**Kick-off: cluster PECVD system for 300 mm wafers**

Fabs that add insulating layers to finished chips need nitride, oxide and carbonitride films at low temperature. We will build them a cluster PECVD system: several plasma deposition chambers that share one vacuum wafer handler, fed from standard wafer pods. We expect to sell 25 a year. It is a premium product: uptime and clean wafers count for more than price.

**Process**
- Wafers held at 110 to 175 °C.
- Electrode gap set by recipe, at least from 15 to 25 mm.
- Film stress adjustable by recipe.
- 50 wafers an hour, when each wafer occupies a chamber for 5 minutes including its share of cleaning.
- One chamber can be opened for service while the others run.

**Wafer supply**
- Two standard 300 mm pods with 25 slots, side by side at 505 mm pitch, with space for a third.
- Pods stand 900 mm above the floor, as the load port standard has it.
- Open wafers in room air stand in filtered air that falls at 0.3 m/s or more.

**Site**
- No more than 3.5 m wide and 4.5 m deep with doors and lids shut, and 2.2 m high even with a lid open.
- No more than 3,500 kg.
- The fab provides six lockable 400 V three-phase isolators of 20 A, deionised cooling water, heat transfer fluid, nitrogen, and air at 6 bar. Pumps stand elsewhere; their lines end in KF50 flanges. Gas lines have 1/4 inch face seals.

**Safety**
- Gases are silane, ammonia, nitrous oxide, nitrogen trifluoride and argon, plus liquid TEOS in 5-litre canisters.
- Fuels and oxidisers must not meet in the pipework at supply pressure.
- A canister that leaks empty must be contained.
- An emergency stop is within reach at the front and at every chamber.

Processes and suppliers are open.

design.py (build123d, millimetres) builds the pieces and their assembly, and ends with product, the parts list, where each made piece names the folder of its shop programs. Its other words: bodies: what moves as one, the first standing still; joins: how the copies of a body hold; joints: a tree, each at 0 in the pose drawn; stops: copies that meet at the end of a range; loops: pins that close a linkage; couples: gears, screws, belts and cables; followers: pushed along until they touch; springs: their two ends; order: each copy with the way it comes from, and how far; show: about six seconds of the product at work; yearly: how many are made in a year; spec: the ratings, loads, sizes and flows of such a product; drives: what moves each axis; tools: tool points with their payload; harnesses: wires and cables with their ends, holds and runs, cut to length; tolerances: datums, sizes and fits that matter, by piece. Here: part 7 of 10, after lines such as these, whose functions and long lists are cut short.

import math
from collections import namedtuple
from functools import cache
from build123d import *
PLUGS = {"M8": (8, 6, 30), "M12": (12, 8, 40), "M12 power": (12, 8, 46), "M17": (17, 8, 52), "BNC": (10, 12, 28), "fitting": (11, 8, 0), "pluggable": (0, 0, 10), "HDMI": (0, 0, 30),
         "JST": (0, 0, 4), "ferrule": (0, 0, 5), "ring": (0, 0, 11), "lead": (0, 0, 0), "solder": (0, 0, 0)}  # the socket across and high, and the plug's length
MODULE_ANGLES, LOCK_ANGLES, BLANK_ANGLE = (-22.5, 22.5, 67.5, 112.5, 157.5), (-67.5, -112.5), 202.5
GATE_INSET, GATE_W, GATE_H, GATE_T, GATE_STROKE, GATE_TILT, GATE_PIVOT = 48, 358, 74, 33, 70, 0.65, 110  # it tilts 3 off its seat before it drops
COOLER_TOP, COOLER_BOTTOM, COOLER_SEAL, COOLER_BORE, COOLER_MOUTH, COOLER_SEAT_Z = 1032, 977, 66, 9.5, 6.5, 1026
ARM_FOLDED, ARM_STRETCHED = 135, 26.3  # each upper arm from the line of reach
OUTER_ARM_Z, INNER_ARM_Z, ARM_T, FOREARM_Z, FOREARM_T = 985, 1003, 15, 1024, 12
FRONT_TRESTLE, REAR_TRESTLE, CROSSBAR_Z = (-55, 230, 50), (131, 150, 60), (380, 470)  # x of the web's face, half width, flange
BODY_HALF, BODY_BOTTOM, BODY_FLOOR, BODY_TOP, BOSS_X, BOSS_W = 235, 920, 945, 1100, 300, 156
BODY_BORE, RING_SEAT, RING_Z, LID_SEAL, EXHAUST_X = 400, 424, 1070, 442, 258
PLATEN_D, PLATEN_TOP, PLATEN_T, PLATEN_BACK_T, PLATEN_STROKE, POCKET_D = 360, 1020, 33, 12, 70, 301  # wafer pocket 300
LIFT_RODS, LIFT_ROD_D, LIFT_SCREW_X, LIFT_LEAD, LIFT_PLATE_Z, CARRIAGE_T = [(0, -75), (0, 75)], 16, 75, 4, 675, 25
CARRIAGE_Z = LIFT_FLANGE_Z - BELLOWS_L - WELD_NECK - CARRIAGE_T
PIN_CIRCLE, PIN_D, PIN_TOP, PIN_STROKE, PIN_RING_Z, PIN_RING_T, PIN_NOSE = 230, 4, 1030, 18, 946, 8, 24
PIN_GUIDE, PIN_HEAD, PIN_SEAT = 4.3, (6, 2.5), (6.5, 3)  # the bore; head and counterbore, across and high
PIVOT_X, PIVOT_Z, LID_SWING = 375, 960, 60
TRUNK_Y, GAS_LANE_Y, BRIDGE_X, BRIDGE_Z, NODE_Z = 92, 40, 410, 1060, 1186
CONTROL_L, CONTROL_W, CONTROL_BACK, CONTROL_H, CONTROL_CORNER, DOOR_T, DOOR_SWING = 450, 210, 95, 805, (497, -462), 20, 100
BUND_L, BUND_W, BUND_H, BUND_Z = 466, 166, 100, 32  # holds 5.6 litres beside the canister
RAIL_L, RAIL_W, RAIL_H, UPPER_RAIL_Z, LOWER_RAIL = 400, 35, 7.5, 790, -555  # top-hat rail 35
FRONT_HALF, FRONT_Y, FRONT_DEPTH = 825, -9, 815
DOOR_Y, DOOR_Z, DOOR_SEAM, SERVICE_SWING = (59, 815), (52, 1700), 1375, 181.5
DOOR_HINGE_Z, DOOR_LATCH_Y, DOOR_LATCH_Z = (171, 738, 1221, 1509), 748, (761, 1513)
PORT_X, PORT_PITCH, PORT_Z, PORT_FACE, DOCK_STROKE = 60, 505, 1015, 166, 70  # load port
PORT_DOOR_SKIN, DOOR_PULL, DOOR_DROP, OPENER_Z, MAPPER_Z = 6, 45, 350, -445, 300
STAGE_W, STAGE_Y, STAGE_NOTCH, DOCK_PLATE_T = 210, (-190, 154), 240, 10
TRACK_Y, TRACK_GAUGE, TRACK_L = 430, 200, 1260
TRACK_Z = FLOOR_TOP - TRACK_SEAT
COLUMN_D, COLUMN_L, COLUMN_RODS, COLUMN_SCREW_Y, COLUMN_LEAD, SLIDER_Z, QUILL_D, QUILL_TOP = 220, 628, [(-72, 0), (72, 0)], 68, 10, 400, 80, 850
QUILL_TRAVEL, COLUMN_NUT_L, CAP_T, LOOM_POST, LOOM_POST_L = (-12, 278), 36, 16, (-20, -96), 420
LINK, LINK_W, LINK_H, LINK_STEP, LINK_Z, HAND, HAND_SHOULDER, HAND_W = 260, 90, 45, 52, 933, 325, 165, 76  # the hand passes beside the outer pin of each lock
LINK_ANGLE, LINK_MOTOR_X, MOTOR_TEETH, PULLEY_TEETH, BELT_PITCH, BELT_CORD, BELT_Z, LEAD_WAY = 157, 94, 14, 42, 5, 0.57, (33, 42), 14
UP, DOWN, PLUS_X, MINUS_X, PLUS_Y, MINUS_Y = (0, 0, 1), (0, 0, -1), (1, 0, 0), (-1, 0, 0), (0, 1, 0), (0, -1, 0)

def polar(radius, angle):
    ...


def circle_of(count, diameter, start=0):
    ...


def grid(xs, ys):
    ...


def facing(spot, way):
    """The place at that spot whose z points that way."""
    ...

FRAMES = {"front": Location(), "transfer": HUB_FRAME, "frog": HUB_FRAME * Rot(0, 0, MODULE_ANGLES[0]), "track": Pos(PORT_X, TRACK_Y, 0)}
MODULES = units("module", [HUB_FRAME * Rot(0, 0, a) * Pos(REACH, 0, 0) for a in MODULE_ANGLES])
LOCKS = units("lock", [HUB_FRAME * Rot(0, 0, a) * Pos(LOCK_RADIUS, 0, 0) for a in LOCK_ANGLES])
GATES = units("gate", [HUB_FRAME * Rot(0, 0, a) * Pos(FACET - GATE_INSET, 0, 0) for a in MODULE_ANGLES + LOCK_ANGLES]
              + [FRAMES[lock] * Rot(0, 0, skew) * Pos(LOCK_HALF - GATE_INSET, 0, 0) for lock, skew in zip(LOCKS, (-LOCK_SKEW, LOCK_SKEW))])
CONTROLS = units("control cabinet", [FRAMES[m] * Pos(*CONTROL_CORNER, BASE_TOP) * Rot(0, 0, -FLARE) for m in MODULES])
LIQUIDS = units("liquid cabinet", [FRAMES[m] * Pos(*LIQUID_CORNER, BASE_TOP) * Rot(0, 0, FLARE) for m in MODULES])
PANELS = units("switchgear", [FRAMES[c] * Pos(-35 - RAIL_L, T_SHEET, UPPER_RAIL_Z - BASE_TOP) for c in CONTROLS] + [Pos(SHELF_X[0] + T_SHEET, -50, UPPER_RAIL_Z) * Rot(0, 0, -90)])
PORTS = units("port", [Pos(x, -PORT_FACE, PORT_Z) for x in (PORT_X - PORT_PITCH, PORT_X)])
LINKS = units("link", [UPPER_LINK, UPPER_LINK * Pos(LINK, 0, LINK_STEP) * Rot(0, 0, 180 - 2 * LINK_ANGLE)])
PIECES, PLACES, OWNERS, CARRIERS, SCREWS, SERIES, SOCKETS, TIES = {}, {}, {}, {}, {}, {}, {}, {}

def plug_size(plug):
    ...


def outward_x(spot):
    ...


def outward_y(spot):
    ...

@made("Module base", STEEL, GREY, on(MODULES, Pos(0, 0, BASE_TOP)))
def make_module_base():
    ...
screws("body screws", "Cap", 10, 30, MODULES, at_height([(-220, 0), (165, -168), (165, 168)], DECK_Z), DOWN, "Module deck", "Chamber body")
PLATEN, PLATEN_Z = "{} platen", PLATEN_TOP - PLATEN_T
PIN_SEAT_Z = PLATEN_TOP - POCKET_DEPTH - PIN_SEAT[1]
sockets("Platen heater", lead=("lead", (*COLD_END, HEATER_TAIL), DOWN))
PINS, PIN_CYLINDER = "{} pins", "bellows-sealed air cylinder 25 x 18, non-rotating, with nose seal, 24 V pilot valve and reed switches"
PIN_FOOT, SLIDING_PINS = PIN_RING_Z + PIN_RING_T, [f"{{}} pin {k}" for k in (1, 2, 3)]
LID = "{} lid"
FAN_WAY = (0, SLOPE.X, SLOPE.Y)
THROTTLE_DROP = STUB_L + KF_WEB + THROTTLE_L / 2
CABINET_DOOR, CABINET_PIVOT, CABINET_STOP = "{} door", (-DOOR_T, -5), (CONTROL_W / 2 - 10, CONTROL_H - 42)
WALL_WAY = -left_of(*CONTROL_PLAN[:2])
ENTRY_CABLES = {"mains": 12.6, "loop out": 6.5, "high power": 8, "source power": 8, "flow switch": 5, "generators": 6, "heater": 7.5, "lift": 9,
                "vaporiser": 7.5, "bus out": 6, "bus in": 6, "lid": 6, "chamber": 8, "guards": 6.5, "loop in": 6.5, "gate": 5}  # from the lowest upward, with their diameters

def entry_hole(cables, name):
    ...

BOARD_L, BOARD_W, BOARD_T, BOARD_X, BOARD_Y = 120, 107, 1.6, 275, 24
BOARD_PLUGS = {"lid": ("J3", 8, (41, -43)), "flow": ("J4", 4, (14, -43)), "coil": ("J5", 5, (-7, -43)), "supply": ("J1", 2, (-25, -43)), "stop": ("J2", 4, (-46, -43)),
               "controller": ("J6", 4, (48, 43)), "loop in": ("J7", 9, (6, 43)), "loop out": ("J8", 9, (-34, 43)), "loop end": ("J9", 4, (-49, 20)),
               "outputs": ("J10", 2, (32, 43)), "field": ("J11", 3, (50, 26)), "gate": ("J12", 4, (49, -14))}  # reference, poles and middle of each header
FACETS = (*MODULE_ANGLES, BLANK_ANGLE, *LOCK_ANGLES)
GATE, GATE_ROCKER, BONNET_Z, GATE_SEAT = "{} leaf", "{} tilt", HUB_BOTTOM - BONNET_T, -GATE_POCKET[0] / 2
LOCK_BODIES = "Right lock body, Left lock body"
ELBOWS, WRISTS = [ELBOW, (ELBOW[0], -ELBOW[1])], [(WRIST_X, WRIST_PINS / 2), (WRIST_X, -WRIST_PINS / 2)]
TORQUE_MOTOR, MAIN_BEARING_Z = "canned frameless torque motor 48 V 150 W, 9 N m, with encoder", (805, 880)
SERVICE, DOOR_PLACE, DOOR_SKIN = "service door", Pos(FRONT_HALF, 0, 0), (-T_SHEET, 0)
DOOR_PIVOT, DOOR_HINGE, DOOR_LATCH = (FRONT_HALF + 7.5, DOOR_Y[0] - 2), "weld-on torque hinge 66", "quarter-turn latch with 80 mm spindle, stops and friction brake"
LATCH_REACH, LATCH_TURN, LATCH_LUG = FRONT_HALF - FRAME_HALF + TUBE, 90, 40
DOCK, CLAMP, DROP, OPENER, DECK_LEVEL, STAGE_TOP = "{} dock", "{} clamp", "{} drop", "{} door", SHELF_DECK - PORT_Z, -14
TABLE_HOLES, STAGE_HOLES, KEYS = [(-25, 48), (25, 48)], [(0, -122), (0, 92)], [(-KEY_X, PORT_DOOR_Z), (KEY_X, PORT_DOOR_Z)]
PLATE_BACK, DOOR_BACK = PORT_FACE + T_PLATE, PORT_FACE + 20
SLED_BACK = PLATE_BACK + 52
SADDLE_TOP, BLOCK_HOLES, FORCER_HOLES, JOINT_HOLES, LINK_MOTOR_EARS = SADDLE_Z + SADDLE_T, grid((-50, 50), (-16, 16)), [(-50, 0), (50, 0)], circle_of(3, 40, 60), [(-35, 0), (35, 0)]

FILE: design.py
# ================================================================ how it is joined
def copies(name, unit=None):
    names = [f"{name}-{k}" for k in range(1, len(PLACES[name]) + 1)]
    return [copy for copy in names if unit in (None, OWNERS[copy])]


def one(name, unit=None):
    return copies(name, unit)[0]


def joined(how, second, *firsts):
    """Joins each copy of the first pieces to its fellow of the second piece in the same unit."""
    pairs = []
    for first in firsts:
        for unit in dict.fromkeys(OWNERS[copy] for copy in copies(first)):
            these, those = copies(first, unit), copies(second, unit)
            pairs += [[these[k % len(these)], those[k % len(those)], how] for k in range(max(len(these), len(those))) if those]
    return pairs


FRAME_POSTS, CROSS, SIDES = [one("Button post"), *copies("Frame post")], copies("Cross beam"), copies("Side beam")
ARM_OUTERS, ARM_INNERS = (copies(f"Arm bearing {side} ring") + copies(f"Elbow bearing {side} ring") for side in ("outer", "inner"))
JOINS = [
    # arc welds in frames, stitch welds in sheet, orbital and edge welds in gas lines and bellows
    *joined("weld", "Module base", "Front trestle", "Rear trestle"), *joined("weld", "Module deck", "Front trestle", "Rear trestle"),
    *[[one(shell, cabinet), one("Module base", module), "weld"] for shell, cabinets in (("Control cabinet", CONTROLS), ("Liquid cabinet", LIQUIDS)) for cabinet, module in zip(cabinets, MODULES)],
    *joined("weld", "Control cabinet", "Control cabinet wall", "Cabinet hinge pin leaf"), *joined("weld", "Control door", "Cabinet hinge door leaf"),
    *[[rail, wall, "weld"] for panel, wall in zip(PANELS, [*copies("Control cabinet"), "Shelf side-1"]) for rail in copies("Mounting rail", panel)],
    *joined("weld", "Liquid cabinet", "Liquid cabinet wall", "Extract damper"), *joined("weld", "Drip tray", "Liquid cabinet", "Liquid cabinet wall"),
    *joined("weld", "Pump stub", "Chamber body", "Transfer body", "Right lock body", "Left lock body"), *joined("weld", "Platen bellows", "Bellows flange"), *joined("weld", "Robot can", "Can bottom"),
    *joined("weld", "Front hood", "Rear hood", "Hood nose"), *joined("weld", "Gas box", "Front hood", "Rear hood", "Hood nose"), *joined("weld", "RF shield", "Front hood", "Gas box", "Match tray"),
    *joined("weld", "Gas box", "Hose bridge", "Extract collar", "Lid handle", "Match tray"),
    *joined("weld", "Transfer sole", "Transfer plinth", "Long leg"), *joined("weld", "Transfer plinth", "Short leg", "Service spine"), *joined("weld", "Transfer deck", "Short leg", "Long leg"),
    *[[beam, post, "weld"] for beams, posts in ((CROSS[:3], FRAME_POSTS[::2]), ([*CROSS[3:6], "Tie beam-1"], FRAME_POSTS[1::2]), (CROSS[6:8], SIDES[::3]), (CROSS[8:], SIDES[1::3]), (SIDES[:3], FRAME_POSTS[:2]), (SIDES[3:], FRAME_POSTS[2:]))
      for beam in beams for post in posts],
    *[[a, b, "weld"] for a, b in [*zip(copies("Post plug"), FRAME_POSTS[::2]), *grid(["Front floor-1"], CROSS[6:8] + SIDES[::3]), *grid(["Fascia-1"], CROSS[1:3]), *grid(["Filter deck-1"], [CROSS[1], *CROSS[8:], *SIDES[1::3]]), ("Header band-1", CROSS[2]), ("Right trim-1", FRAME_POSTS[2]), ("Door sill-1", SIDES[3]),
                                 ("Monitor pad-1", FRAME_POSTS[0])]],
    *joined("weld", "Header", "Header back"), *joined("weld", "Roof", "Roof handle"), *joined("weld", "Rear bay", "Bay end", "Tie spacer"), *joined("weld", "Right trim", "Door hinge pin leaf"),
    *joined("weld", "Service door", "Service door head", "Vent baffle", "Door cap"), *joined("weld", "Shelf side", "Shelf floor", "Shelf deck"),
    *[[leaf, "Service door-1" if z < DOOR_SEAM else "Service door head-1", "weld"] for leaf, z in zip(copies("Door hinge door leaf"), DOOR_HINGE_Z)],
    *[[cheek, f"{cover} top cover-1", "weld"] for cheek, cover in zip(copies("Cover cheek"), ("Left", "Middle", "Middle", "Narrow"))],
    *joined("braze", "Platen back", "Platen", "Platen stem"), *joined("braze", "Cooler foot", "Cooling plate"), *joined("solder", "Match coil", "Tune capacitor", "Load capacitor"),
    *joined("glue", "Gate", "Gate seal"), *joined("glue", "Rear bay", "Lock gasket"), *joined("glue", "Liquid cabinet panel", "Sight pane"), *joined("glue", "Service door", "Door window"), *joined("glue", "Service door head", "Gauge window"),
    *joined("glue", "Column slider", "Column bushing"), *joined("press", "Ball bushing", "Lift carriage"),
    *joined("press", "Dock plate", "Coupling pin"), *joined("press", "Port door", "Door pin"),
    *joined("press", "Robot can", "Torque motor stator", "Main bearing outer ring"), *joined("press", "Outer shaft", "Main bearing inner ring"),
    ["Torque motor rotor-1", "Outer shaft-1", "press"], ["Torque motor rotor-2", "Inner shaft-1", "press"],
    *[[ring, seat, "press"] for ring, seat in zip(ARM_OUTERS, ["Outer shaft-1"] * 2 + copies("Forearm") * 2)],
    *[[ring, seat, "press"] for ring, seat in zip(ARM_INNERS, ["Inner shaft-1"] * 2 + ["Outer upper arm-1", "Inner upper arm-1"] + ["Wrist-1"] * 2)],
    *joined("press", "Link", "Joint bearing inner ring"), *joined("press", "Joint hub", "Joint bearing outer ring"),
    *joined("clamp", "Flange clamp", "Pump stub", "Throttle body", "Roughing valve"),
    *joined("snap", "Control cabinet wall", "Cable entry", "Lid station"), *joined("snap", "Liquid cabinet", "Liquid entry", "Cover switch", "Extract switch"), *joined("snap", "Port plate", "Front entry"), *joined("snap", "Rear bay", "Bay entry"), *joined("snap", "Rear hood", "Valve node"),
    *joined("snap", "Left wall", "Cable bush"), *joined("snap", "Match cover", "Match grip", "Match fan"), *joined("snap", "Front hood", "Hood fan"), *joined("snap", "Upper shelf cover", "Shelf grip"), *joined("snap", "Board carrier", "Interlock board"),
    *[[switch, one(sheet, unit), "snap"] for unit in MODULES for switch, sheet in zip(copies("Cover switch", unit), ("Rear hood", "Match tray"))], *joined("snap", "Control cabinet", "Cover switch"),
    *joined("snap", "Gas box", "Extract switch"), *joined("snap", "Liquid cabinet wall", "TEOS canister"), ["Stop relay-1", one("Mounting rail", PANELS[-1]), "snap"],
    *[[one(name, panel), copies("Mounting rail", panel)[rail], "snap"] for panel in PANELS
      for name, rail in (("Terminal row", 1), ("Breaker", 1), ("Contactor", 1), ("Power supply", 1), ("Controller", 0), ("Board carrier", 0))],
    # these lie by their weight, but for the pod's door, which its own latches or the keys hold on its pins
    *joined("rests", "Chamber body", "Pumping ring", "Lid seal"), *joined("rests", "Drip tray", "TEOS canister"), *joined("rests", "Filter deck", "Fan filter unit"),
    *joined("rests", "Coupling pin", "Pod base"), *joined("rests", "Door pin", "Pod door"), *joined("rests", "Pod shell", "Wafer"), *joined("rests", "Vacuum blade", "Wafer"),
]

# ================================================================ how it moves
JOINTS, DRIVES, COUPLES, STOPS, FOLLOWERS = [], [], [], [], []


def spot_in(unit, spot):
    return list((FRAMES[unit] * Pos(*spot)).position)


def way_in(unit, way):
    return list((FRAMES[unit] * Pos(*way)).position - FRAMES[unit].position)


def joint(kind, unit, moves, carrier, spot, axis, travel=None, **more):
    """A joint has the name of the body that it moves."""
    JOINTS.append({"name": moves, "type": kind, "on": carrier, "moves": moves, "at": spot_in(unit, spot), "axis": way_in(unit, axis), **({"range": list(travel)} if travel else {}), **more})
    return moves


def drive(name, case, output, rated, peak, speed, brake=False, **more):
    DRIVES.append({"joint": name, "by": [case, output], "rated": rated, "peak": peak, "speed": speed, "brake": brake, **more})


def stop_hinge(unit, moves, spot, axis, swing, pair, shut=None, wide=None, **more):
    """A torque hinge. It stops on its own lugs, unless other pieces are named that meet when it is shut or wide open."""
    joint("hinge", unit, moves, "frame", spot, axis, (0, swing), holds_by=pair, **more)
    STOPS.extend({"joint": moves, "at": end, "between": meet or pair} for end, meet in ((0, shut), (swing, wide)))


for unit in MODULES:
    platen = joint("slide", unit, PLATEN.format(unit), "frame", (*LIFT_RODS[0], CARRIAGE_Z + 18), UP, (0, PLATEN_STROKE))
    screw = joint("hinge", unit, f"{unit} lift screw", "frame", (LIFT_SCREW_X, 0, LIFT_PLATE_Z - 15), DOWN)
    COUPLES.append({"follows": screw, "drive": platen, "ratio": 360 / LIFT_LEAD, "between": [one("Lift screw", unit), one("Lift nut", unit)], "unit": True})
    drive(platen, one("Lift motor", unit), one("Lift screw", unit), 900, 2700, 25, brake=True)
    drive(joint("hinge", unit, f"{unit} vane", "frame", (EXHAUST_X, -45, BODY_BOTTOM - THROTTLE_DROP), PLUS_Y, (0, 90)), one("Throttle body", unit), one("Throttle vane", unit), 2.5, 2.5, 180)
    hinge = [one("Lid hinge foot", unit), one("Lid hinge leaf", unit)]
    drive(joint("hinge", unit, LID.format(unit), "frame", (PIVOT_X, 0, PIVOT_Z), PLUS_Y, (0, LID_SWING)), *hinge, 250, 600, 6, brake=True)
    STOPS.extend({"joint": LID.format(unit), "at": end, "between": hinge} for end in (0, LID_SWING))
for unit in MODULES + LOCKS:
    drive(joint("slide", unit, PINS.format(unit), "frame", (-PIN_CIRCLE / 2, 0, BODY_BOTTOM), UP, (0, PIN_STROKE)), one("Pin cylinder", unit), one("Pin cylinder rod", unit), 240, 290, 30)
    carrier, plate, seat = (PLATEN.format(unit), "Platen", PIN_SEAT_Z) if unit in MODULES else ("frame", "Cooling plate", COOLER_SEAT_Z)
    hanging = seat + PIN_HEAD[1] - PIN_TOP
    for name, pin, spot in zip(SLIDING_PINS, copies("Lift pin", unit), circle_of(3, PIN_CIRCLE)):
        slide = joint("slide", unit, name.format(unit), carrier, (*spot, seat - 10), UP, (hanging, PIN_STROKE))
        FOLLOWERS.append({"joint": slide, "between": [pin, one("Pin ring", unit)], "toward": -1})
        STOPS.append({"joint": slide, "at": hanging, "between": [pin, one(plate, unit)]})
for unit in GATES:
    case, barrel, rod = (one(f"Gate cylinder{part}", unit) for part in ("", " barrel", " rod"))
    rocker = joint("hinge", unit, GATE_ROCKER.format(unit), "frame", (0, 0, BONNET_Z - GATE_PIVOT), PLUS_Y, (0, GATE_TILT))
    drive(rocker, case, barrel, 1000, 1200, 3, brake=True)
    drive(joint("slide", unit, GATE.format(unit), rocker, (0, 0, BONNET_Z - GATE_PIVOT / 2), DOWN, (0, GATE_STROKE), after={rocker: GATE_TILT}), barrel, rod, 1500, 1870, 100, brake=True)
for unit in CONTROLS:
    stop_hinge(unit, CABINET_DOOR.format(unit), (*CABINET_PIVOT, CONTROL_H / 2), DOWN, DOOR_SWING, [one("Cabinet hinge door leaf", unit), one("Cabinet hinge pin leaf", unit)],
               shut=[one("Control door", unit), one("Control cabinet", unit)])
stop_hinge("front", SERVICE, (*DOOR_PIVOT, DOOR_HINGE_Z[1]), DOWN, SERVICE_SWING, ["Door hinge door leaf-2", "Door hinge pin leaf-2"],
           shut=["Service door-1", FRAME_POSTS[3]], wide=["Service door-1", "Shelf side-2"], after={"lower latch": LATCH_TURN, "upper latch": LATCH_TURN})
for latch, height, *pair in zip(("lower latch", "upper latch"), DOOR_LATCH_Z, copies("Latch knob"), copies("Latch housing")):
    joint("hinge", "front", latch, SERVICE, (FRONT_HALF, DOOR_LATCH_Y, height), MINUS_X, (0, LATCH_TURN), holds_by=pair)
    STOPS.extend({"joint": latch, "at": end, "between": pair} for end in (0, LATCH_TURN))
for unit in PORTS:
    drop, opener = DROP.format(unit), OPENER.format(unit)
    drive(joint("slide", unit, DOCK.format(unit), "frame", (0, 25, DECK_LEVEL + 20), MINUS_Y, (0, DOCK_STROKE)), one("Dock slide", unit), one("Dock slide table", unit), 150, 185, 70)
    drive(joint("hinge", unit, CLAMP.format(unit), DOCK.format(unit), (0, 0, -DOCK_PLATE_T), UP, (0, 90)), one("Pod clamp", unit), one("Pod clamp head", unit), 1, 1.2, 180)
    drive(joint("slide", unit, drop, "frame", (0, PLATE_BACK + 25, OPENER_Z), DOWN, (0, DOOR_DROP), after={opener: DOOR_PULL}), one("Drop cylinder", unit), one("Drop cylinder sled", unit), 400, 480, 200, brake=True)
    drive(joint("slide", unit, opener, drop, (0, SLED_BACK + 35, OPENER_Z), PLUS_Y, (0, DOOR_PULL)), one("Pull cylinder", unit), one("Pull cylinder rod", unit), 240, 290, 60)
    for side, (x, z), case, key in zip(("left", "right"), KEYS, copies("Key actuator", unit), copies("Latch key", unit)):
        drive(joint("hinge", unit, f"{unit} {side} key", opener, (x, DOOR_BACK, z), PLUS_Y, (0, 90)), case, key, 1, 1.2, 180)

FROG_SWEEP = ARM_FOLDED - ARM_STRETCHED
drive(joint("hinge", "frog", "left arm", "frame", (0, 0, MAIN_BEARING_Z[1]), UP, (-210, 190)), "Torque motor stator-1", "Torque motor rotor-1", 9, 25, 90)
drive(joint("hinge", "frog", "right arm", "left arm", (0, 0, OUTER_ARM_Z - 4), UP, (0, 2 * FROG_SWEEP)), "Torque motor stator-2", "Torque motor rotor-2", 9, 25, 180, **{"with": "left arm"})
joint("hinge", "frog", "left forearm", "left arm", (*ELBOWS[0], FOREARM_Z + 4), UP)
joint("hinge", "frog", "wrist", "left forearm", (*WRISTS[0], FOREARM_Z + 8), UP)
joint("hinge", "frog", "right forearm", "wrist", (*WRISTS[1], FOREARM_Z + 8), UP)
COUPLES.append({"follows": "right forearm", "drive": "wrist", "ratio": 1, "between": ["Forearm-2", "Forearm-1"]})
LOOPS = [{"between": ["right forearm", "right arm"], "at": spot_in("frog", (*ELBOWS[1], FOREARM_Z + 4)), "axis": UP}]

drive(joint("slide", "track", "saddle", "frame", (0, TRACK_GAUGE / 2, TRACK_Z + 12), PLUS_X, (-PORT_PITCH, PORT_PITCH)), "Magnet way-1", "Forcer-1", 200, 500, 800)
drive(joint("slide", "track", "quill", "saddle", (*COLUMN_RODS[0], SLIDER_Z + 18), UP, QUILL_TRAVEL), "Column motor-1", "Column screw-1", 700, 2100, 250, brake=True)
COUPLES.append({"follows": joint("hinge", "track", "column screw", "saddle", (0, COLUMN_SCREW_Y, SADDLE_TOP + 140), DOWN), "drive": "quill", "ratio": 360 / COLUMN_LEAD, "between": ["Column screw-1", "Column nut-1"], "unit": True})
drive(joint("hinge", LINKS[0], LINKS[0], "quill", (0, 0, -15), UP, (-170, 170)), "Shoulder actuator-1", "Shoulder flange-1", 24, 54, 180)
TURN_X, TURN_FOLD = -250, 15.5  # the hand is swung round between the ports, with the wrist midway between the port plate and the bay
TURNING_POSE = {"saddle": TURN_X, LINKS[0]: TURN_FOLD, LINKS[1]: -2 * TURN_FOLD}
for unit, carried, travel, first in zip(LINKS, (LINKS[1], "hand"), ((-206, 114), (-130, 210)), ({}, {"after": TURNING_POSE})):
    joint("hinge", unit, carried, unit, (LINK, 0, 22), UP, travel, **first)
    pulley = joint("hinge", unit, f"{unit} pulley", unit, (LINK_MOTOR_X, 0, 22), UP)
    COUPLES.append({"follows": pulley, "drive": carried, "between": [one("Link motor pulley", unit), one("Joint hub", unit)], "belt": one("Link belt", unit)})
    drive(carried, one("Link motor", unit), one("Link motor pulley", unit), 4, 9, 240)


# ================================================================ order of assembly
CLEAR = 900
ONTO_RAIL = [(0, 8, 0), (500, 0, 0), (0, CLEAR, 0)]


def under_deck(drop):
    return [(0, 0, -drop), (-CLEAR, 0, 0)]


def put(unit, name, way=UP, travel=None, path=None, **more):
    """Puts the unit's copies of a piece, of several (A + B), one copy, or a group (@name)."""
    names = [copy for part in name.split(" + ") for copy in ([f"@{unit} {part[1:]}"] if part[0] == "@" else [part] if part in OWNERS else copies(part, unit))]
    motion = {"path": [way_in(unit, move) for move in path]} if path else {"from": way_in(unit, way), "travel": travel or 1800}
    return [{"put": names, **motion, **more}]


def fasten(unit, label, drop=0, out=None):
    """The screws of a hole series, one step for each way in. Where they lie deep, they come from out, to drop short of their holes."""
    row, ways = SERIES[label], {}
    travel = row["length"] + row["sunk"] + 2 + drop
    for copy, place in zip(row["copies"], row["places"]):
        if OWNERS[copy] == unit:
            side = out(tuple((FRAMES[unit].inverse() * place).position)) if callable(out) else out
            ways.setdefault((tuple(round(v, 5) for v in Plane(place).z_dir), side), []).append(copy)
    return [{"put": names, **({"path": [list(Vector(way) * travel), way_in(unit, Vector(side) * CLEAR)]} if side else {"from": way, "travel": travel})} for (way, side), names in ways.items()]


def steps(unit, *items):
    """An item is a piece that comes from above, (piece, way), the label of a hole series, or steps."""
    return [step for item in items for step in (item if isinstance(item, list) else fasten(unit, item) if item in SERIES else put(unit, item) if isinstance(item, str) else put(unit, *item))]


def aside(unit, name, *items, **way_to_it):
    return [{"group": f"{unit} {name}", "steps": steps(unit, *items)}, *put(unit, "@" + name, **way_to_it)]


def gate_steps(unit):
    return aside(unit, "insert", "Gate cylinder + Gate cylinder barrel + Gate cylinder rod", "Bonnet seal", "Gate", ("Gate seal", MINUS_X), way=DOWN, travel=190) + fasten(unit, "bonnet screws", 25, PLUS_X)


def pin_lift_steps(unit, path=None):
    return steps(unit, put(unit, "Pin cylinder + Pin cylinder rod", DOWN, path=path), "Pin ring", "pin ring screw")


def pump_valve_steps(unit, valve, out=CLEAR):
    return [*[step for name in ("Centring ring", valve) for step in put(unit, name, path=[(0, 0, -20), (out, 0, 0)])], {"put": copies("Flange clamp", unit), "in_place": "opened"}]


def switchgear_steps(unit):
    path = ONTO_RAIL
    return steps(unit, put(unit, "Earth stud", path=[(0, 0, 15), *path[1:]]), put(unit, "Controller", path=path), aside(unit, "board", "Board carrier", ("Interlock board", PLUS_Y), path=path),
                 *[put(unit, name, path=path) for name in ("Terminal row", "Breaker", "Contactor", "Power supply")])


def module_steps(unit, control, liquid, panel):
    return aside(
        unit, "whole", "Module base", "Front trestle + Rear trestle", "Module deck", ("Service manifold", PLUS_X),
        aside(control, "shell", "Control cabinet", put(panel, "Mounting rail", PLUS_Y), ("Control cabinet wall", PLUS_Y), ("Cabinet hinge pin leaf + Cabinet hinge door leaf", MINUS_Y), ("Cable entry + Lid station", tuple(WALL_WAY)), way=MINUS_Y),
        aside(liquid, "shell", "Liquid cabinet", ("Drip tray", MINUS_X), ("Liquid cabinet wall", MINUS_X), "Liquid entry", "Extract damper", way=PLUS_Y), ("Module foot", DOWN),
        aside(liquid, "source", "TEOS canister", "Vaporiser", path=[(0, -7.5, 0), (0, 0, BUND_H + 5), (130, 0, 0), (0, -260, 0), (CLEAR, 0, 0)]),
        put(liquid, "Cover switch + Extract switch", path=[(0, 0, -10), (200, 0, 0), (0, -220, 0), (CLEAR, 0, 0)]),
        aside(unit, "body", "Chamber body", ("Pump stub", DOWN), ("Vacuum switch", DOWN)), fasten(unit, "body screws", out=outward_x),
        aside(unit, "lift", "Bellows flange", ("Platen bellows", DOWN), ("Lift rod", DOWN), ("Ball bushing", DOWN), ("Lift carriage", DOWN), "Stem seal", ("Lift nut", DOWN),
              aside(unit, "lift drive", "Lift plate", ("Lift motor + Lift screw", DOWN), "lift motor screws", way=DOWN), "lift plate screws", "Bellows seal", path=[(0, 0, -17), (-60, 0, 0), *under_deck(8)]),
        fasten(unit, "bellows screws", out=outward_y), pin_lift_steps(unit, under_deck(60)),
        aside(unit, "strapped platen", aside(unit, "platen", "Platen", ("Platen heater", DOWN), ("Platen back", DOWN), ("Platen stem", DOWN)), ("RF return straps", DOWN)),
        fasten(unit, "stem screws", 70, MINUS_X), "Lift pin", "Pumping ring", "Lid seal",
        pump_valve_steps(unit, "Throttle body + Throttle vane"),
        aside(unit, "lid", "Chamber lid", copies("Isolator seal", unit)[0], "Isolator",
              aside(unit, "electrode", "Showerhead", "Blocker plate", "Gas plate", "showerhead screws", (copies("Isolator seal", unit)[1], DOWN)), "Electrode clamp", "clamp screws", "Gas break"),
        ("Lid hinge foot + Lid hinge leaf", PLUS_X), "hinge foot screws", "hinge leaf screws", ("Interlock switch", PLUS_X),
        aside(unit, "hood", "Front hood", ("Hood fan", FAN_WAY), ("Rear hood", PLUS_X), ("Hood nose", MINUS_X), "Gas box", ("Hose bridge", PLUS_Y), "Extract collar", ("Lid handle", PLUS_X), "RF shield", "Match tray",
              put(unit, "Valve node", path=[(25, 0, 0), (0, CLEAR, 0)]), put(unit, "Cover switch", path=[(0, 0, 10), (0, CLEAR, 0)])), "hood screws",
        aside(unit, "source", "Vapour valve", "Plasma source", path=[(0, 0, 11), (0, CLEAR, 0)]),
        aside(unit, "gas panel", "Gas manifold", ("Gas sticks", DOWN), way=PLUS_Y), "manifold screws", put(unit, "Extract switch", path=[(0, 0, -10), (0, CLEAR, 0)]),
        "RF feed rod", "Tune capacitor", "Load capacitor", "Match coil", "LF match",
        ("Gauge valve", MINUS_Y), "Manometer", ("HF generator", PLUS_X), fasten(unit, "generator screws", out=outward_x), put(control, "Cover switch", path=[(0, 0, 10), (CLEAR, 0, 0)]), switchgear_steps(panel),
        ("Gas box cover", PLUS_Y), "gas cover screws",
        aside(unit, "match cover", "Match cover", ("Match grip", PLUS_X), ("Match fan", MINUS_X)), "match cover screws",
        aside(liquid, "panel", "Liquid cabinet panel", ("Sight pane", PLUS_Y), path=[(0, -6, 0), (CLEAR, 0, 0)]), fasten(liquid, "liquid panel screws"),
        aside(control, "door", "Control door", ("Stop shroud", PLUS_X), ("Stop button", PLUS_X), ("Ring nut", MINUS_X), way=PLUS_X),
        way=PLUS_X) + fasten(unit, "module dock screws")


def lock_steps(unit, body, gate):
    return aside(
        unit, "whole", body, ("Pump stub", DOWN), ("Relief valve", DOWN), pump_valve_steps(unit, "Roughing valve"), pin_lift_steps(unit), "Cooler seal", aside(unit, "cooler", "Cooler foot", "Cooling plate"), "cooler screws", "Lift pin", gate_steps(gate),
        ("Pirani gauge + Vent valve", DOWN), "Lock lid seal", "Lock lid", "lock lid screws", way=PLUS_X) + fasten(unit, "lock dock screws")


def opener_steps(unit):
    return steps(unit, ("Port curtain", PLUS_Y, 300), ("Drop cylinder + Drop cylinder sled", PLUS_Y), "drop cylinder screws", ("Pull cylinder + Pull cylinder rod", PLUS_Y), "pull cylinder screws",
                 aside(unit, "door", "Port door", ("Door pin", MINUS_Y), ("Wafer mapper", PLUS_Y), *[(f"{case} + {key}", PLUS_Y) for case, key in zip(copies("Key actuator", unit), copies("Latch key", unit))],
                       ("Door arm", PLUS_Y), "door arm head screws", way=PLUS_Y, travel=300), "door arm foot screws")


def stage_steps(unit):
    """The pod is set on its pins while the port door is drawn back."""
    drawn_back = {copy: way_in(unit, (0, DOOR_PULL, 0)) for copy, body in CARRIERS.items() if body in (OPENER.format(unit), f"{unit} left key", f"{unit} right key") and copy != one("Pod door", unit)}
    return steps(unit, ("Dock slide + Dock slide table", UP, 300), "dock slide screws", ("Pod clamp + Pod clamp head", UP, 300), ("Stage cover", UP, 300), "stage screws",
                 aside(unit, "plate", "Dock plate", "Coupling pin"), "dock plate screws",
                 aside(unit, "pod", "Pod shell + Pod base + Pod flange + Pod handle", ("Wafer", PLUS_Y), ("Pod door", PLUS_Y), path=[(0, 0, 20), (0, -CLEAR, 0)], aside=drawn_back))


def link_steps(unit):
    return steps(unit, "Link", "link screws", "Link motor + Link motor pulley", "link motor screws", "Joint bearing inner ring + Joint bearing outer ring", "Joint hub", "Link belt", "Link cover", "link cover screws")


def bearing(number, kind="Arm"):
    return f"{kind} bearing outer ring-{number} + {kind} bearing inner ring-{number}"


ORDER = steps(
    "transfer",
    aside("transfer", "stand", "Transfer sole", "Transfer plinth", "Short leg + Long leg + Service spine", "Transfer deck", ("Transfer foot", DOWN), ("Field box + Service manifold", MINUS_Y), "field box screws", "Earth stud"),
    aside("transfer", "body", "Transfer body", ("Pump stub", DOWN)), "transfer body screws",
    aside("frog", "drive", "Robot can", ("Can bottom", DOWN), "Can seal",
          aside("frog", "shafts", "Outer shaft", (bearing(2, "Main"), DOWN), ("Inner spacer + Outer spacer", DOWN), (bearing(1, "Main"), DOWN), ("Torque motor rotor-1", DOWN), (bearing(1), DOWN), bearing(2), ("Inner shaft", DOWN), ("Torque motor rotor-2", DOWN)),
          way=DOWN, travel=130),
    steps("frog", fasten("frog", "can screws", 300, PLUS_X), ("Torque motor stator-1", DOWN, 180), ("Torque motor stator-2", DOWN, 100), "Outer upper arm", "outer arm screws", "Inner upper arm", "inner arm screws",
          aside("frog", "left forearm", "Forearm-1", (bearing(1, "Elbow"), DOWN), bearing(3, "Elbow")), aside("frog", "right forearm", "Forearm-2", (bearing(2, "Elbow"), DOWN), bearing(4, "Elbow")),
          aside("frog", "wrist", "Wrist", ("Vacuum blade", DOWN), "vacuum blade screws"), "Wafer"),
    pump_valve_steps("transfer", "Roughing valve", -CLEAR), ("Pirani gauge + Vent valve + Relief valve", DOWN, 30), *map(gate_steps, GATES[:7]),
    "Transfer lid seal", "Transfer lid", "transfer lid screws", "Window seal-1", "Window cushion", "Lid window", "Window seal-2", "Window ring", "window ring screws",
    *[(seal, (*polar(1, angle), 0)) for seal, angle in zip(copies("Dock seal"), FACETS)], ("Facet blank", (*polar(1, BLANK_ANGLE), 0)), "facet blank screws",
    *map(lock_steps, LOCKS, LOCK_BODIES.split(", "), GATES[7:]), *map(module_steps, MODULES, CONTROLS, LIQUIDS, PANELS),
    aside("front", "end", FRAME_POSTS[0], (" + ".join(SIDES[:3]), PLUS_Y), (FRAME_POSTS[1], PLUS_Y), ("Cross beam + Tie beam", PLUS_X), ("Filter deck", PLUS_X), (" + ".join(FRAME_POSTS[2:]), PLUS_X), (" + ".join(SIDES[3:]), PLUS_X),
          ("Post plug", DOWN), ("Monitor pad", MINUS_X), ("Front floor", PLUS_X), ("Fascia", MINUS_Y), ("Header band", MINUS_Y), ("Right trim + Door sill", PLUS_X),
          ("Levelling foot", DOWN), ("Lamp rail", MINUS_Y), "lamp rail screws", ("Green lamp + Blue lamp + Red lamp + Amber lamp", MINUS_Y),
          aside("front", "header", "Header", ("Header back", PLUS_Y)), "header screws", ("Port plate", MINUS_Y), "port plate screws", ("Front entry", MINUS_Y), ("Port blank", MINUS_Y), "port blank screws",
          aside("front", "left trim", "Left trim", ("Stop shroud + Reset shroud", MINUS_Y), ("Stop button + Reset button", MINUS_Y), ("Ring nut-6 + Ring nut-7", PLUS_Y), way=MINUS_Y), "left trim screws",
          aside("front", "shelf", "Shelf floor", ("Shelf side-1", MINUS_X), put(PANELS[-1], "Mounting rail", PLUS_Y), ("Shelf side-2", PLUS_X), "Shelf deck", ("Shelf foot", DOWN),
                ("System computer", MINUS_Y), "computer screws",
                aside("front", "left cover", "Left top cover", ("Cover cheek-1", PLUS_X)), aside("front", "middle cover", "Middle top cover", ("Cover cheek-2", MINUS_X), ("Cover cheek-3", PLUS_X)),
                aside("front", "narrow cover", "Narrow top cover", ("Cover cheek-4", MINUS_X)), "Wide top cover", "top cover screws", "Stage blank", "stage blank screws", way=MINUS_Y), fasten("front", "shelf screws", 50, (0, 1, 0.2)),
          *map(opener_steps, PORTS), ("Interlock switch + Earth stud", UP, 100),
          steps("track", ("Track rail-1 + Track block-1", UP, 100), ("Track rail-2 + Track block-2", UP, 100), "rail screws", ("Magnet way + Forcer", UP, 100), fasten("track", "magnet way screws", 150, PLUS_Y), ("Track buffer", UP, 100), ("Saddle", UP, 100), "saddle screws",
                ("Column rod + Loom post", UP, 100), ("Column motor + Column screw", UP, 100), "column motor screws",
                aside("track", "quill", "Column slider", "Column bushing", ("Column nut", DOWN), "Quill", "quill screws", travel=450), ("Column cap", UP, 200), "column cap screws", ("Column cover", UP, 750), "column cover screws", ("Chain bracket", UP, 50), "chain bracket screws",
                aside("track", "arm", "Shoulder actuator + Shoulder flange-1", *map(link_steps, LINKS), steps("hand", "Track blade", "hand screws"), travel=60)),
          "Fan filter unit", aside("front", "roof", "Roof", "Roof handle"), "roof screws", ("Rear wall", PLUS_Y), "rear wall screws",
          aside("front", "bay", "Rear bay", ("Bay end-1", MINUS_X), ("Bay end-2", PLUS_X), ("Tie spacer", PLUS_Y), ("Bay entry + Lock gasket", PLUS_Y), way=PLUS_Y), "bay screws",
          aside("front", "door", "Service door", "Service door head", ("Vent baffle", MINUS_X), ("Door cap", PLUS_X), *[(f"Door hinge pin leaf-{k} + Door hinge door leaf-{k}", PLUS_X) for k in range(1, 5)],
                ("Door window + Gauge window", MINUS_X), ("Latch housing-1 + Latch knob-1", PLUS_X), ("Latch housing-2 + Latch knob-2", PLUS_X), ("Ring nut-8 + Ring nut-9", MINUS_X), way=PLUS_X),
          put("front", "Latch cam", path=[(-30, 0, 0), (0, -25, 0), (-2 * CLEAR, 0, 0)]),
          *map(stage_steps, PORTS), way=MINUS_Y),
    steps("front", put("front", " + ".join(["Fit bolt", *SERIES["tie screws"]["copies"]]), path=[(0, -90, 0), (0, 0, 60), (0, -180, 0), (0, 0, 200), (0, -160, 0), (-2 * CLEAR, 0, 0)]),
          ("Left wall", MINUS_X), "left wall screws", ("Cable bush", MINUS_X), ("Monitor bracket", MINUS_X), "monitor bracket screws",
          aside("front", "monitor", "Monitor arm", ("Keyboard tray", MINUS_Y), "tray screws", ("Monitor + Monitor screen", MINUS_Y), "monitor screws", way=MINUS_Y), "monitor arm screws",
          put(PANELS[-1], "Stop relay", path=ONTO_RAIL), switchgear_steps(PANELS[-1]), ("Lower shelf cover", MINUS_Y), "lower cover screws", ("Upper shelf cover", MINUS_Y), "upper cover screws", ("Shelf grip", MINUS_Y)))

# ================================================================ circuits
# Supplies. Each module: 400 V three-phase, 20 A, from the fab's lockable isolator to its terminal row and 20 A breaker. The contactor feeds the generator and the
# plasma source (6 A a phase each), the platen heater (5 A, L2 to L3), and on L1 the vaporiser with the line heating (1.3 A) and the lift's servo stage (1.2 A; 48 V, 4 A).
# With the rail supply (L1, 1.3 A; 24 V, 10 A, of which 7.5 are used) that is 15.8, 17 and 17 A. Deionised water, the platen's heat transfer fluid, air at 6 bar and
# nitrogen come to the service manifold; four gases and argon come up through the base to the block valve's face seals; forelines end at the KF50 flanges.
# Front end and transfer: 400 V three-phase, 20 A, through the shelf's floor to the sixth terminal row and breaker. The contactor feeds the robots' servo drives
# (L2, 4.4 A; 48 V); the computer (0.8 A), the fan filter unit (0.8 A) and the rail supply (24 V, 10 A) stay on L1.
#
# Emergency stop. One hard-wired loop of two channels runs from the stop relay through all six buttons and back. Any button drops RUN_A and RUN_B on all six boards,
# and with them all six contactors, +24V_RUN and ENABLE: RF, plasma, heat, gas, both robots, lifts, lids, gates and ports are dead until the reset button is pressed.
# Guards. A module's chain runs through lid, vacuum switch, gas box cover, match cover, the gas box's extract switch, the liquid cabinet's panel and extract switch, and the
# control door; the front's through the service door. An open chain drops that panel's contactor and ENABLE. A module's ENABLE also needs water, air and both contacts of its
# locked gate; it is the only supply of the gas pilots, the liquid valve and the interlock inputs of generator and plasma source.
# A second loop of two channels passes each module while its lid or its gate is shut. If both are open, the front's ENABLE drops, and with it gates, ports and both robots.
# Without ENABLE gas and pump valves shut by spring, and gates stay where they are.
# A lid moves only while both buttons of its station are held; no bus reaches it. A port's door has a supply only through the three pod-seated switches and the dock's end
# switch, so a pod covers the opening whenever it moves, and its light curtain stops it. Venting ends at room pressure by a contact in the vent valve's lead.
#
# Load                                    Drive or input                         Cable
# RF generator, plasma source             contactor, fused terminals             4 x 1.5 mm2 each; set points on the fieldbus
# Matching networks, HF and LF            HF generator                           coax 10 mm, over the hood and round the lid's hinge
# Platen heater 2000 W                    heater relay, behind its cut-out       7 x 1 mm2 PTFE with both thermocouple pairs
# Vaporiser 150 W                         heater relay, behind its cut-out       7 x 1 mm2 PTFE
# Vapour hose 70 W, vapour valve 60 W     vaporiser                              heating cable, sleeved with the hose
# Leak sensing in the drip tray           vaporiser, shuts its liquid valve      sensing cable
# Lift motor, brake and encoder           module controller, servo stage         8 x 0.75 mm2, screened
# Throttle, manometer, pin cylinder       module controller, 24 V and bus        chamber loom, 0.25 mm2; PU hose for the cylinder
# Flow controllers, outlet, purge valves  valve node on the lid                  4 x 0.14 mm2 each; 5 x 0.14 mm2
# Gas valves, vapour valve                valve node's pilots, on ENABLE         PU hose 4 each
# Lid actuator 40 W, with brake           two-hand station, on +24V_RUN          4 x 0.34 mm2; its supply comes on from the throttle
# Gate contacts                           interlock board, to ENABLE             4 x 0.34 mm2 each
# Capacitor motors, hood and match fans   valve node on the lid                  match loom, 0.25 mm2
# Guard switches; flow switches           interlock board, to the contactor      guard loom, 0.25 mm2; 4 x 0.34 mm2
# Stop buttons, reset button              stop relay                             4 x 0.34 mm2 each; 9 x 0.34 mm2 from board to board
# Torque motors of the vacuum robot       computer, servo drives                 8 x 0.75 mm2 each, screened, through the rear bay
# Forcer, column motor and brake          computer, servo drives                 8 x 0.75 mm2 each, screened, in a rolling loop along the track
# Shoulder actuator, link motors          computer, 48 V and bus                 four fine wires, along the joints' axes
# Gates, lock pins, pump and vent valves  field box, pilots on the cylinders     fieldbus or loom, and PU hose from one to the next
# Gauges with atmosphere contacts         field box                              hub and lock looms
# Load ports                              front controller, pilots on the bus    4 x 0.5 mm2 and PU hose 6 mm each
# Port curtains                           drop cylinder, cuts the door's pilots  4 x 0.14 mm2 each
# Pod clamps and pod sensors              pilot and inputs on the dock slide     6 x 0.14 mm2 and PU hose 4 mm each, in loops under the deck
# Wafer mappers                           load port's bus                        4 x 0.14 mm2 each, up the door's arm
# Lamps                                   front controller, 24 V                 0.25 mm2, from lamp to lamp
# Service door switch                     interlock board, to the contactor      4 x 0.34 mm2 each
# Fan filter unit; monitor                fused terminals; rail supply           3 x 1 mm2; 2 x 1 mm2 and a video lead
# Bases, shelf, frame, transfer stand     earth terminals                        4 mm2 green-yellow, to a stud on each


HARNESSES = []
Line = namedtuple("Line", "kind d nets amps shared pins", defaults=("", 0, False, ()))  # a cable or hose; without a diameter, single wires of that size; without pins, the next free ones
Station = namedtuple("Station", "label role words spot way body", defaults=[0])  # an end or a hold; the free length starts body away from the spot
CORE_COLOURS = {"L1": "brown", "L2": "black", "L3": "grey", "N": "blue", "PE": "green-yellow", "+24V": "red", "0V": "blue"}
SIGNAL_COLOURS = ("brown", "white", "black", "grey", "pink", "violet", "orange", "yellow", "green")

MAINS = Line("5x4 cable", ENTRY_CABLES["mains"], "L1 L2 L3 N PE", 17)
THREE_PHASE = Line("4x1.5 flexible cable", ENTRY_CABLES["high power"], "L1 L2 L3 PE", 6)
SERVO = Line("8x0.75 screened flex servo cable", ENTRY_CABLES["lift"], "U V W PE BRAKE+ BRAKE- ENCODER+ ENCODER-", 4)
HEATER = Line("7x1 flexible PTFE cable", ENTRY_CABLES["heater"], "L2 L3 PE TC+ TC- LIMIT+ LIMIT-", 5)
VAPORISER = Line("7x1 flexible PTFE cable", ENTRY_CABLES["vaporiser"], "L1 N PE ENABLE 0V BUS+ BUS-", 1.3)
TRACE = Line("3x1 flexible PTFE heating cable, 50 W a metre", 5, "L1 N PE", 0.6)
STOP_NETS = "NEXT_A>LOOP_A NEXT_B>LOOP_B BACK_A BACK_B RUN_A RUN_B 0V"
STOP_LOOP = Line("9x0.34 flexible cable", ENTRY_CABLES["loop in"], f"{STOP_NETS} BEYOND_A>SHUT_A BEYOND_B>SHUT_B", 0.2)
NETWORK = Line("4x0.34 screened data cable", ENTRY_CABLES["bus in"], "TX+ RX+ TX- RX-", 0.05)
FIELDBUS = Line("4x0.5 screened flexible cable", ENTRY_CABLES["lid"], "+24V_RUN 0V BUS+ BUS-", 2)
DEVICE = Line("4x0.14 screened flex cable", 4, "+24V BUS+ 0V BUS-", 0.3)
FAN, EARTH = Line("AWG26", None, "+24V 0V", 0.2), Line("4 mm2", None, "PE")
AIR, PILOT_AIR, COOLANT, VAPOUR = Line("grey PU hose 6x4", 6), Line("grey PU hose 4x2.5", 4), Line("white PFA coolant hose 6x4", 6), Line("grey jacketed stainless hose 8x4", 8)
GAS_LINE = Line("grey 316L hose 7x4 with face seal 1/4 ends", 7)
GAS_LANES = (-TRUNK_Y, -GAS_LANE_Y, -GAS_LANE_Y, GAS_LANE_Y, GAS_LANE_Y)
GASES, GAS_HOSE, NITROGEN = ("argon", "nitrogen trifluoride", "nitrous oxide", "ammonia", "silane"), Line("grey double-walled 316L hose 7x4", 7), Line("white PFA nitrogen hose 6x4", 6)


def switch_cable(nets):
    return Line("4x0.34 flexible cable", 5, nets, 0.05)


STOP_CABLE = switch_cable("LOOP_A NEXT_A LOOP_B NEXT_B")


def loom(nets, amps=0.2):
    return Line("0.25 mm2", None, nets, amps)


def place_of(copy):
    name, number = copy.rsplit("-", 1)
    return PLACES[name][int(number) - 1]


def plug(copy, socket):
    by, spot, way, *more = SOCKETS[copy.rsplit("-", 1)[0]][socket]
    _, high, length = plug_size(by)
    mouth = Plane(place_of(copy) * facing(spot, way)).offset(high)
    words = {"on": copy, "by": by, "at": list(mouth.origin), "out": list(mouth.z_dir), "row": list(mouth.x_dir), "keyed": "label", **dict(*more)}
    return Station(f"{copy} {socket}".lower(), "ends", words, mouth.origin, mouth.z_dir, length)


def header(panel, name):
    board, (reference, _, spot) = one("Interlock board", panel), BOARD_PLUGS[name]
    mouth = Plane(place_of(board) * Pos(*spot, BOARD_T + 9))
    return Station(reference, "ends", {"board": board, "ref": reference, "keyed": "coding pins"}, mouth.origin, mouth.z_dir, PLUGS["pluggable"][2])


def lug(screw, d, out):
    """A ring terminal under a screw's head."""
    seat = Plane(place_of(screw))
    return Station(screw.lower(), "ends", {"on": screw, "by": f"ring M{d}", "at": list(seat.origin), "out": out, "row": list(seat.z_dir)}, seat.origin, Vector(out), PLUGS["ring"][2])


def open_end(unit, spot, way, label="fab"):
    at, out = spot_in(unit, spot), way_in(unit, way)
    return Station(label, "ends", {"by": "open", "at": at, "out": out}, Vector(at), Vector(out))


def hold(unit, spot, along, **words):
    """A hold that runs pass in the sense of along; without words, a loose breakout."""
    at, way = spot_in(unit, spot), way_in(unit, Vector(along).normalized())
    return Station(next(iter(words), "breakout").replace("by", "mount"), "holds", {**words, "at": at, "along": way}, Vector(at), Vector(way))

def grommet(copy, cables, name, sense=1):
    seat = Plane(place_of(copy) * Pos(*entry_hole(cables, name), -2))
    return Station("grommet", "holds", {"by": copy, "at": list(seat.origin), "along": list(seat.z_dir * sense)}, seat.origin, seat.z_dir * sense, 6)


def tie(unit, name, foot, normal, along, d):
    """A cable tie round a bundle of that diameter, which lies on the piece at the foot; the piece gets its slots."""
    copy = one(name, unit)
    slots = place_of(copy).inverse() * FRAMES[unit] * Plane(foot, x_dir=along, z_dir=normal).location
    TIES.setdefault(name, {}).setdefault(tuple(round(v + 0.01) for v in slots.position), slots)
    return hold(unit, Vector(foot) + Vector(normal) * (d / 2 + 0.5), along, tie=copy)


def lashing(unit, copy, foot, normal, along, d):
    """A cable tie through two holes that are drilled in a thick piece."""
    return hold(unit, Vector(foot) + Vector(normal) * (d / 2 + 0.3), along, tie=copy)


def mount(unit, copy, foot, normal, along, d):
    """A self-adhesive mount, where slots would show or can't be cut."""
    return hold(unit, Vector(foot) + Vector(normal) * (d / 2 + 0.3), along, by="tape", on=copy)


def after(copy, station):
    """The end or hold is made right after the step that puts that copy."""
    return station._replace(words={**station.words, "after": copy})


def free_length(points, first_way, last_way):
    """The length of a smooth curve through the points, to the next millimetre."""
    ways = [first_way, *[((b - a).normalized() + (c - b).normalized()).normalized() for a, b, c in zip(points, points[1:], points[2:])], last_way]
    length = 0
    for a, b, out, back in zip(points, points[1:], ways, ways[1:]):
        handle = (b - a).length / 1.5 / (1 + math.cos(math.radians(out.get_angle(b - a) + back.get_angle(b - a)) / 2))
        length += Edge.make_bezier(a, a + out * handle, b - back * handle, b).length
    return math.ceil(1.005 * length)


class Harness:
    """Runs between ends and holds, with points of a unit's frame between them. A number in a run is the free length, where it follows a joint or has little room to bend."""

    def __init__(self, unit, name, laid_after=None):
        self.unit, self.source, self.labels = unit, None, {}
        self.words = {"name": f"{unit} {name}", **({"after": laid_after} if laid_after else {}), "ends": {}, "holds": {}, "runs": [], "wires": [], "cables": []}
        self.pins = {}
        HARNESSES.append(self.words)

    def label(self, station):
        known = self.words[station.role]
        label = self.labels.setdefault(tuple(station.spot), station.label if station.role == "ends" else f"{station.label} {len(known) + 1}")
        known[label] = station.words
        return label

    def pin(self, station):
        label = self.label(station)
        self.pins[label] = self.pins.get(label, 0) + 1
        return str(self.pins[label])

    def run(self, first, *onward, carries=None, **words):
        """What it carries goes from the end at which a run last began to this run's last end."""
        self.source = first if first.role == "ends" else self.source
        via, last, points, length = [self.label(first)], first, [], None
        for item in onward:
            if isinstance(item, Station):
                arrives = -item.way if item.role == "ends" else item.way
                length = length or (0 if words.get("dressed") else free_length([last.spot + last.way * last.body, *points, item.spot - arrives * item.body], last.way, arrives))
                via += [length, *map(list, points), self.label(item)]
                last, points, length = item, [], None
            elif isinstance(item, tuple):
                points.append(Vector(spot_in(self.unit, item)))
            else:
                length = item
        self.words["runs"].append({"via": via, **words})
        for line in [carries] if isinstance(carries, Line) else carries or []:
            self.connect(line, self.source, last)
        return self

    def chain(self, header, *switches):
        """Both channels go from the header through each switch in turn, and back. The first switch, the lid's, also reports by itself."""
        stations = [self.label(station) for station in (header, *switches, header)]
        for channel, colour, (into, out, tap) in (("A", "brown", (1, 2, 7)), ("B", "black", (3, 4, 8))):
            nets = ["STOP", "LID", *[f"GUARD{k}" for k in range(2, len(switches))], "CHAIN"]
            self.words["wires"].append([f"LID_{channel}", f"{stations[1]}.{out}", f"{stations[0]}.{tap}", f"0.25 mm2 flex {colour}", 0.02])
            self.words["wires"] += [[f"{net}_{channel}", f"{start}.{into if net == 'STOP' else out}", f"{end}.{out if net == 'CHAIN' else into}", f"0.25 mm2 flex {colour}", 0.05]
                                    for net, start, end in zip(nets, stations, stations[1:])]
        self.pins[stations[0]] = 4

    def connect(self, line, start, end):
        if line.shared:
            self.pins.pop(self.label(start), None)
        cores = [[net, *(map(str, line.pins[k]) if line.pins else (self.pin(start), self.pin(end))), CORE_COLOURS.get(net, SIGNAL_COLOURS[k % len(SIGNAL_COLOURS)]), 0 if net in ("PE", "TC+", "TC-", "LIMIT+", "LIMIT-", "ENCODER+", "ENCODER-", "BUS+", "BUS-") else line.amps]
                 for k, net in enumerate(line.nets.split())]
        if line.d:
            self.words["cables"].append({"kind": line.kind, "d": line.d, "from": self.label(start), "to": self.label(end), **({"cores": cores} if cores else {})})
        else:
            self.words["wires"] += [[net, f"{self.label(start)}.{a}", f"{self.label(end)}.{b}", f"{line.kind} {colour}", amps] for net, a, b, colour, amps in cores]


# ================================================================ wiring of the switchgear
def wire_switchgear(panel, wall):
    row, breaker, contactor, supply, controller, stud = (one(name, panel) for name in ("Terminal row", "Breaker", "Contactor", "Power supply", "Controller", "Earth stud"))

    def bend_at(station):
        return (FRAMES[panel].inverse() * Pos(station.spot + station.way * (station.body + 20))).position

    def link(name, wires, start, end, level):
        """Wires that are bent square: from each terminal up or down to the level, and across."""
        Harness(panel, name, supply).run(start, *dict.fromkeys((bend.X, bend.Y, level) for bend in map(bend_at, (start, end))), end, carries=wires, dressed=True)

    def riser(name, wires, start, end, x):
        """Wires that go from the lower rail to the upper one, up the wall."""
        (low, high), levels = map(bend_at, (start, end)), (LOWER_RAIL + 120, -110)
        onward = [(high.X, high.Y, high.Z)] if "board" in end.words else []
        Harness(panel, name, supply).run(start, (low.X, low.Y, levels[0]), (x, 3.8, levels[0] + 70), mount(panel, wall, (x, 0, LOWER_RAIL / 2), PLUS_Y, UP, 7),
                                         (x, 3.8, levels[1] - 70), (high.X, high.Y, levels[1]), *onward, end, carries=wires, dressed=True)

    def to_board(name, wires, start, socket, level, *between):
        end = header(panel, socket)
        first, last = ((bend.X, bend.Y, level) for bend in map(bend_at, (start, end)))
        Harness(panel, name, supply).run(start, first, *between, last, tuple(bend_at(end)), end, carries=wires, dressed=True)

    def jumper(first, second, nets, pins):
        start, end = header(panel, first), header(panel, second)
        Harness(panel, second, supply).run(start, tuple(bend_at(start)), tuple(bend_at(end)), end, carries=Line("0.5 mm2", None, nets, 0.05, pins=pins), dressed=True)

    phases = Line("4 mm2", None, "L1 L2 L3", MAINS.amps)
    link("line", phases, plug(row, "line"), plug(breaker, "line"), LOWER_RAIL - 88)
    link("load", phases, plug(breaker, "load"), plug(contactor, "line"), LOWER_RAIL + 92)
    link("switched", phases, plug(contactor, "load"), plug(row, "switched"), LOWER_RAIL - 104)
    link("control", Line("4 mm2", None, "L1", 1.3), plug(breaker, "tap"), plug(row, "control"), LOWER_RAIL + 72)
    link("supply", Line("1.5 mm2", None, "L1 N PE", 1.3), plug(row, "supply"), plug(supply, "mains"), LOWER_RAIL - 90)
    link("earth", EARTH, plug(row, "earth"), plug(stud, "ring"), bend_at(plug(stud, "ring")).Z)
    riser("controller supply", Line("1.5 mm2", None, "+24V 0V", 2), plug(supply, "controller"), plug(controller, "supply"), 290)
    riser("board supply", Line("1 mm2", None, "+24V 0V", 6.7), plug(supply, "board"), header(panel, "supply"), 365)
    coil = ("ENABLE", 5) if panel == PANELS[-1] else ("COIL", 1)  # the robots' contactor drops with the gates
    riser("coil", Line("0.5 mm2", None, f"{coil[0]} 0V +24V_SAFE MIRROR", 0.25, pins=((1, coil[1]), (2, 2), (3, 3), (4, 4))), plug(contactor, "coil"), header(panel, "coil"), 325)
    if panel != PANELS[-1]:
        riser("heater feed", Line("1 mm2", None, "L1 L2 L3 N PE", 5), plug(row, "first"), plug(controller, "mains"), 230)
    else:  # the controller's relays repeat the flow and pressure switches under the locks
        to_board("utilities", Line("0.5 mm2", None, "+24V_SAFE WATER WATER AIR", 0.05), plug(controller, "relays"), "flow", -95)
        to_board("stop loop", Line("0.5 mm2", None, STOP_NETS, STOP_LOOP.amps), plug("Stop relay-1", "loop"), "loop in", 70,
                 (110, 3.8, 70), mount(panel, wall, (180, 0, 70), PLUS_Y, PLUS_X, 7), (250, 3.8, 70))
        riser("relay supply", Line("1 mm2", None, "+24V 0V", 0.4), plug(supply, "relay"), plug("Stop relay-1", "supply"), 190)
    to_board("enable", Line("0.5 mm2", None, "ENABLE UTILITIES MIRROR 0V", 0.01), plug(controller, "interlock"), "controller", 80)
    to_board("outputs", Line("1 mm2", None, "+24V_RUN ENABLE", 5.6), plug(controller, "outputs"), "outputs", 95)
    if panel == PANELS[0]:  # the last board turns the stop loop back, and begins the loop of lids and gates
        jumper("loop out", "loop end", "NEXT_A>BACK_A NEXT_B>BACK_B RUN_A>BEYOND_A RUN_B>BEYOND_B", ((1, 1), (2, 2), (5, 3), (6, 4)))
    if panel == PANELS[-1]:  # at the front, that loop takes the place of a gate's contacts
        jumper("loop end", "gate", "BEYOND_A>GATE_A BEYOND_B>GATE_B", ((3, 2), (4, 4)))


for family in zip(PANELS, [*copies("Control cabinet"), "Shelf side-1"]):
    wire_switchgear(*family)


# ================================================================ wiring and hoses of a process module; only the RF cable is in sight
def on_web(unit, y, z, along, d):
    return tie(unit, "Rear trestle", (REAR_TRESTLE[0], y, z), PLUS_X, along, d)


def on_flange(unit, z, along, d):
    return tie(unit, "Rear trestle", (REAR_TRESTLE[0] - 41, -REAR_TRESTLE[1], z), MINUS_Y, along, d)


def on_crossbar(unit, y, z, along, d):
    return tie(unit, "Front trestle", (FRONT_TRESTLE[0], y, z), PLUS_X, along, d)


def entry(control, name, sense=1):
    return grommet(one("Cable entry", control), ENTRY_CABLES, name, sense)
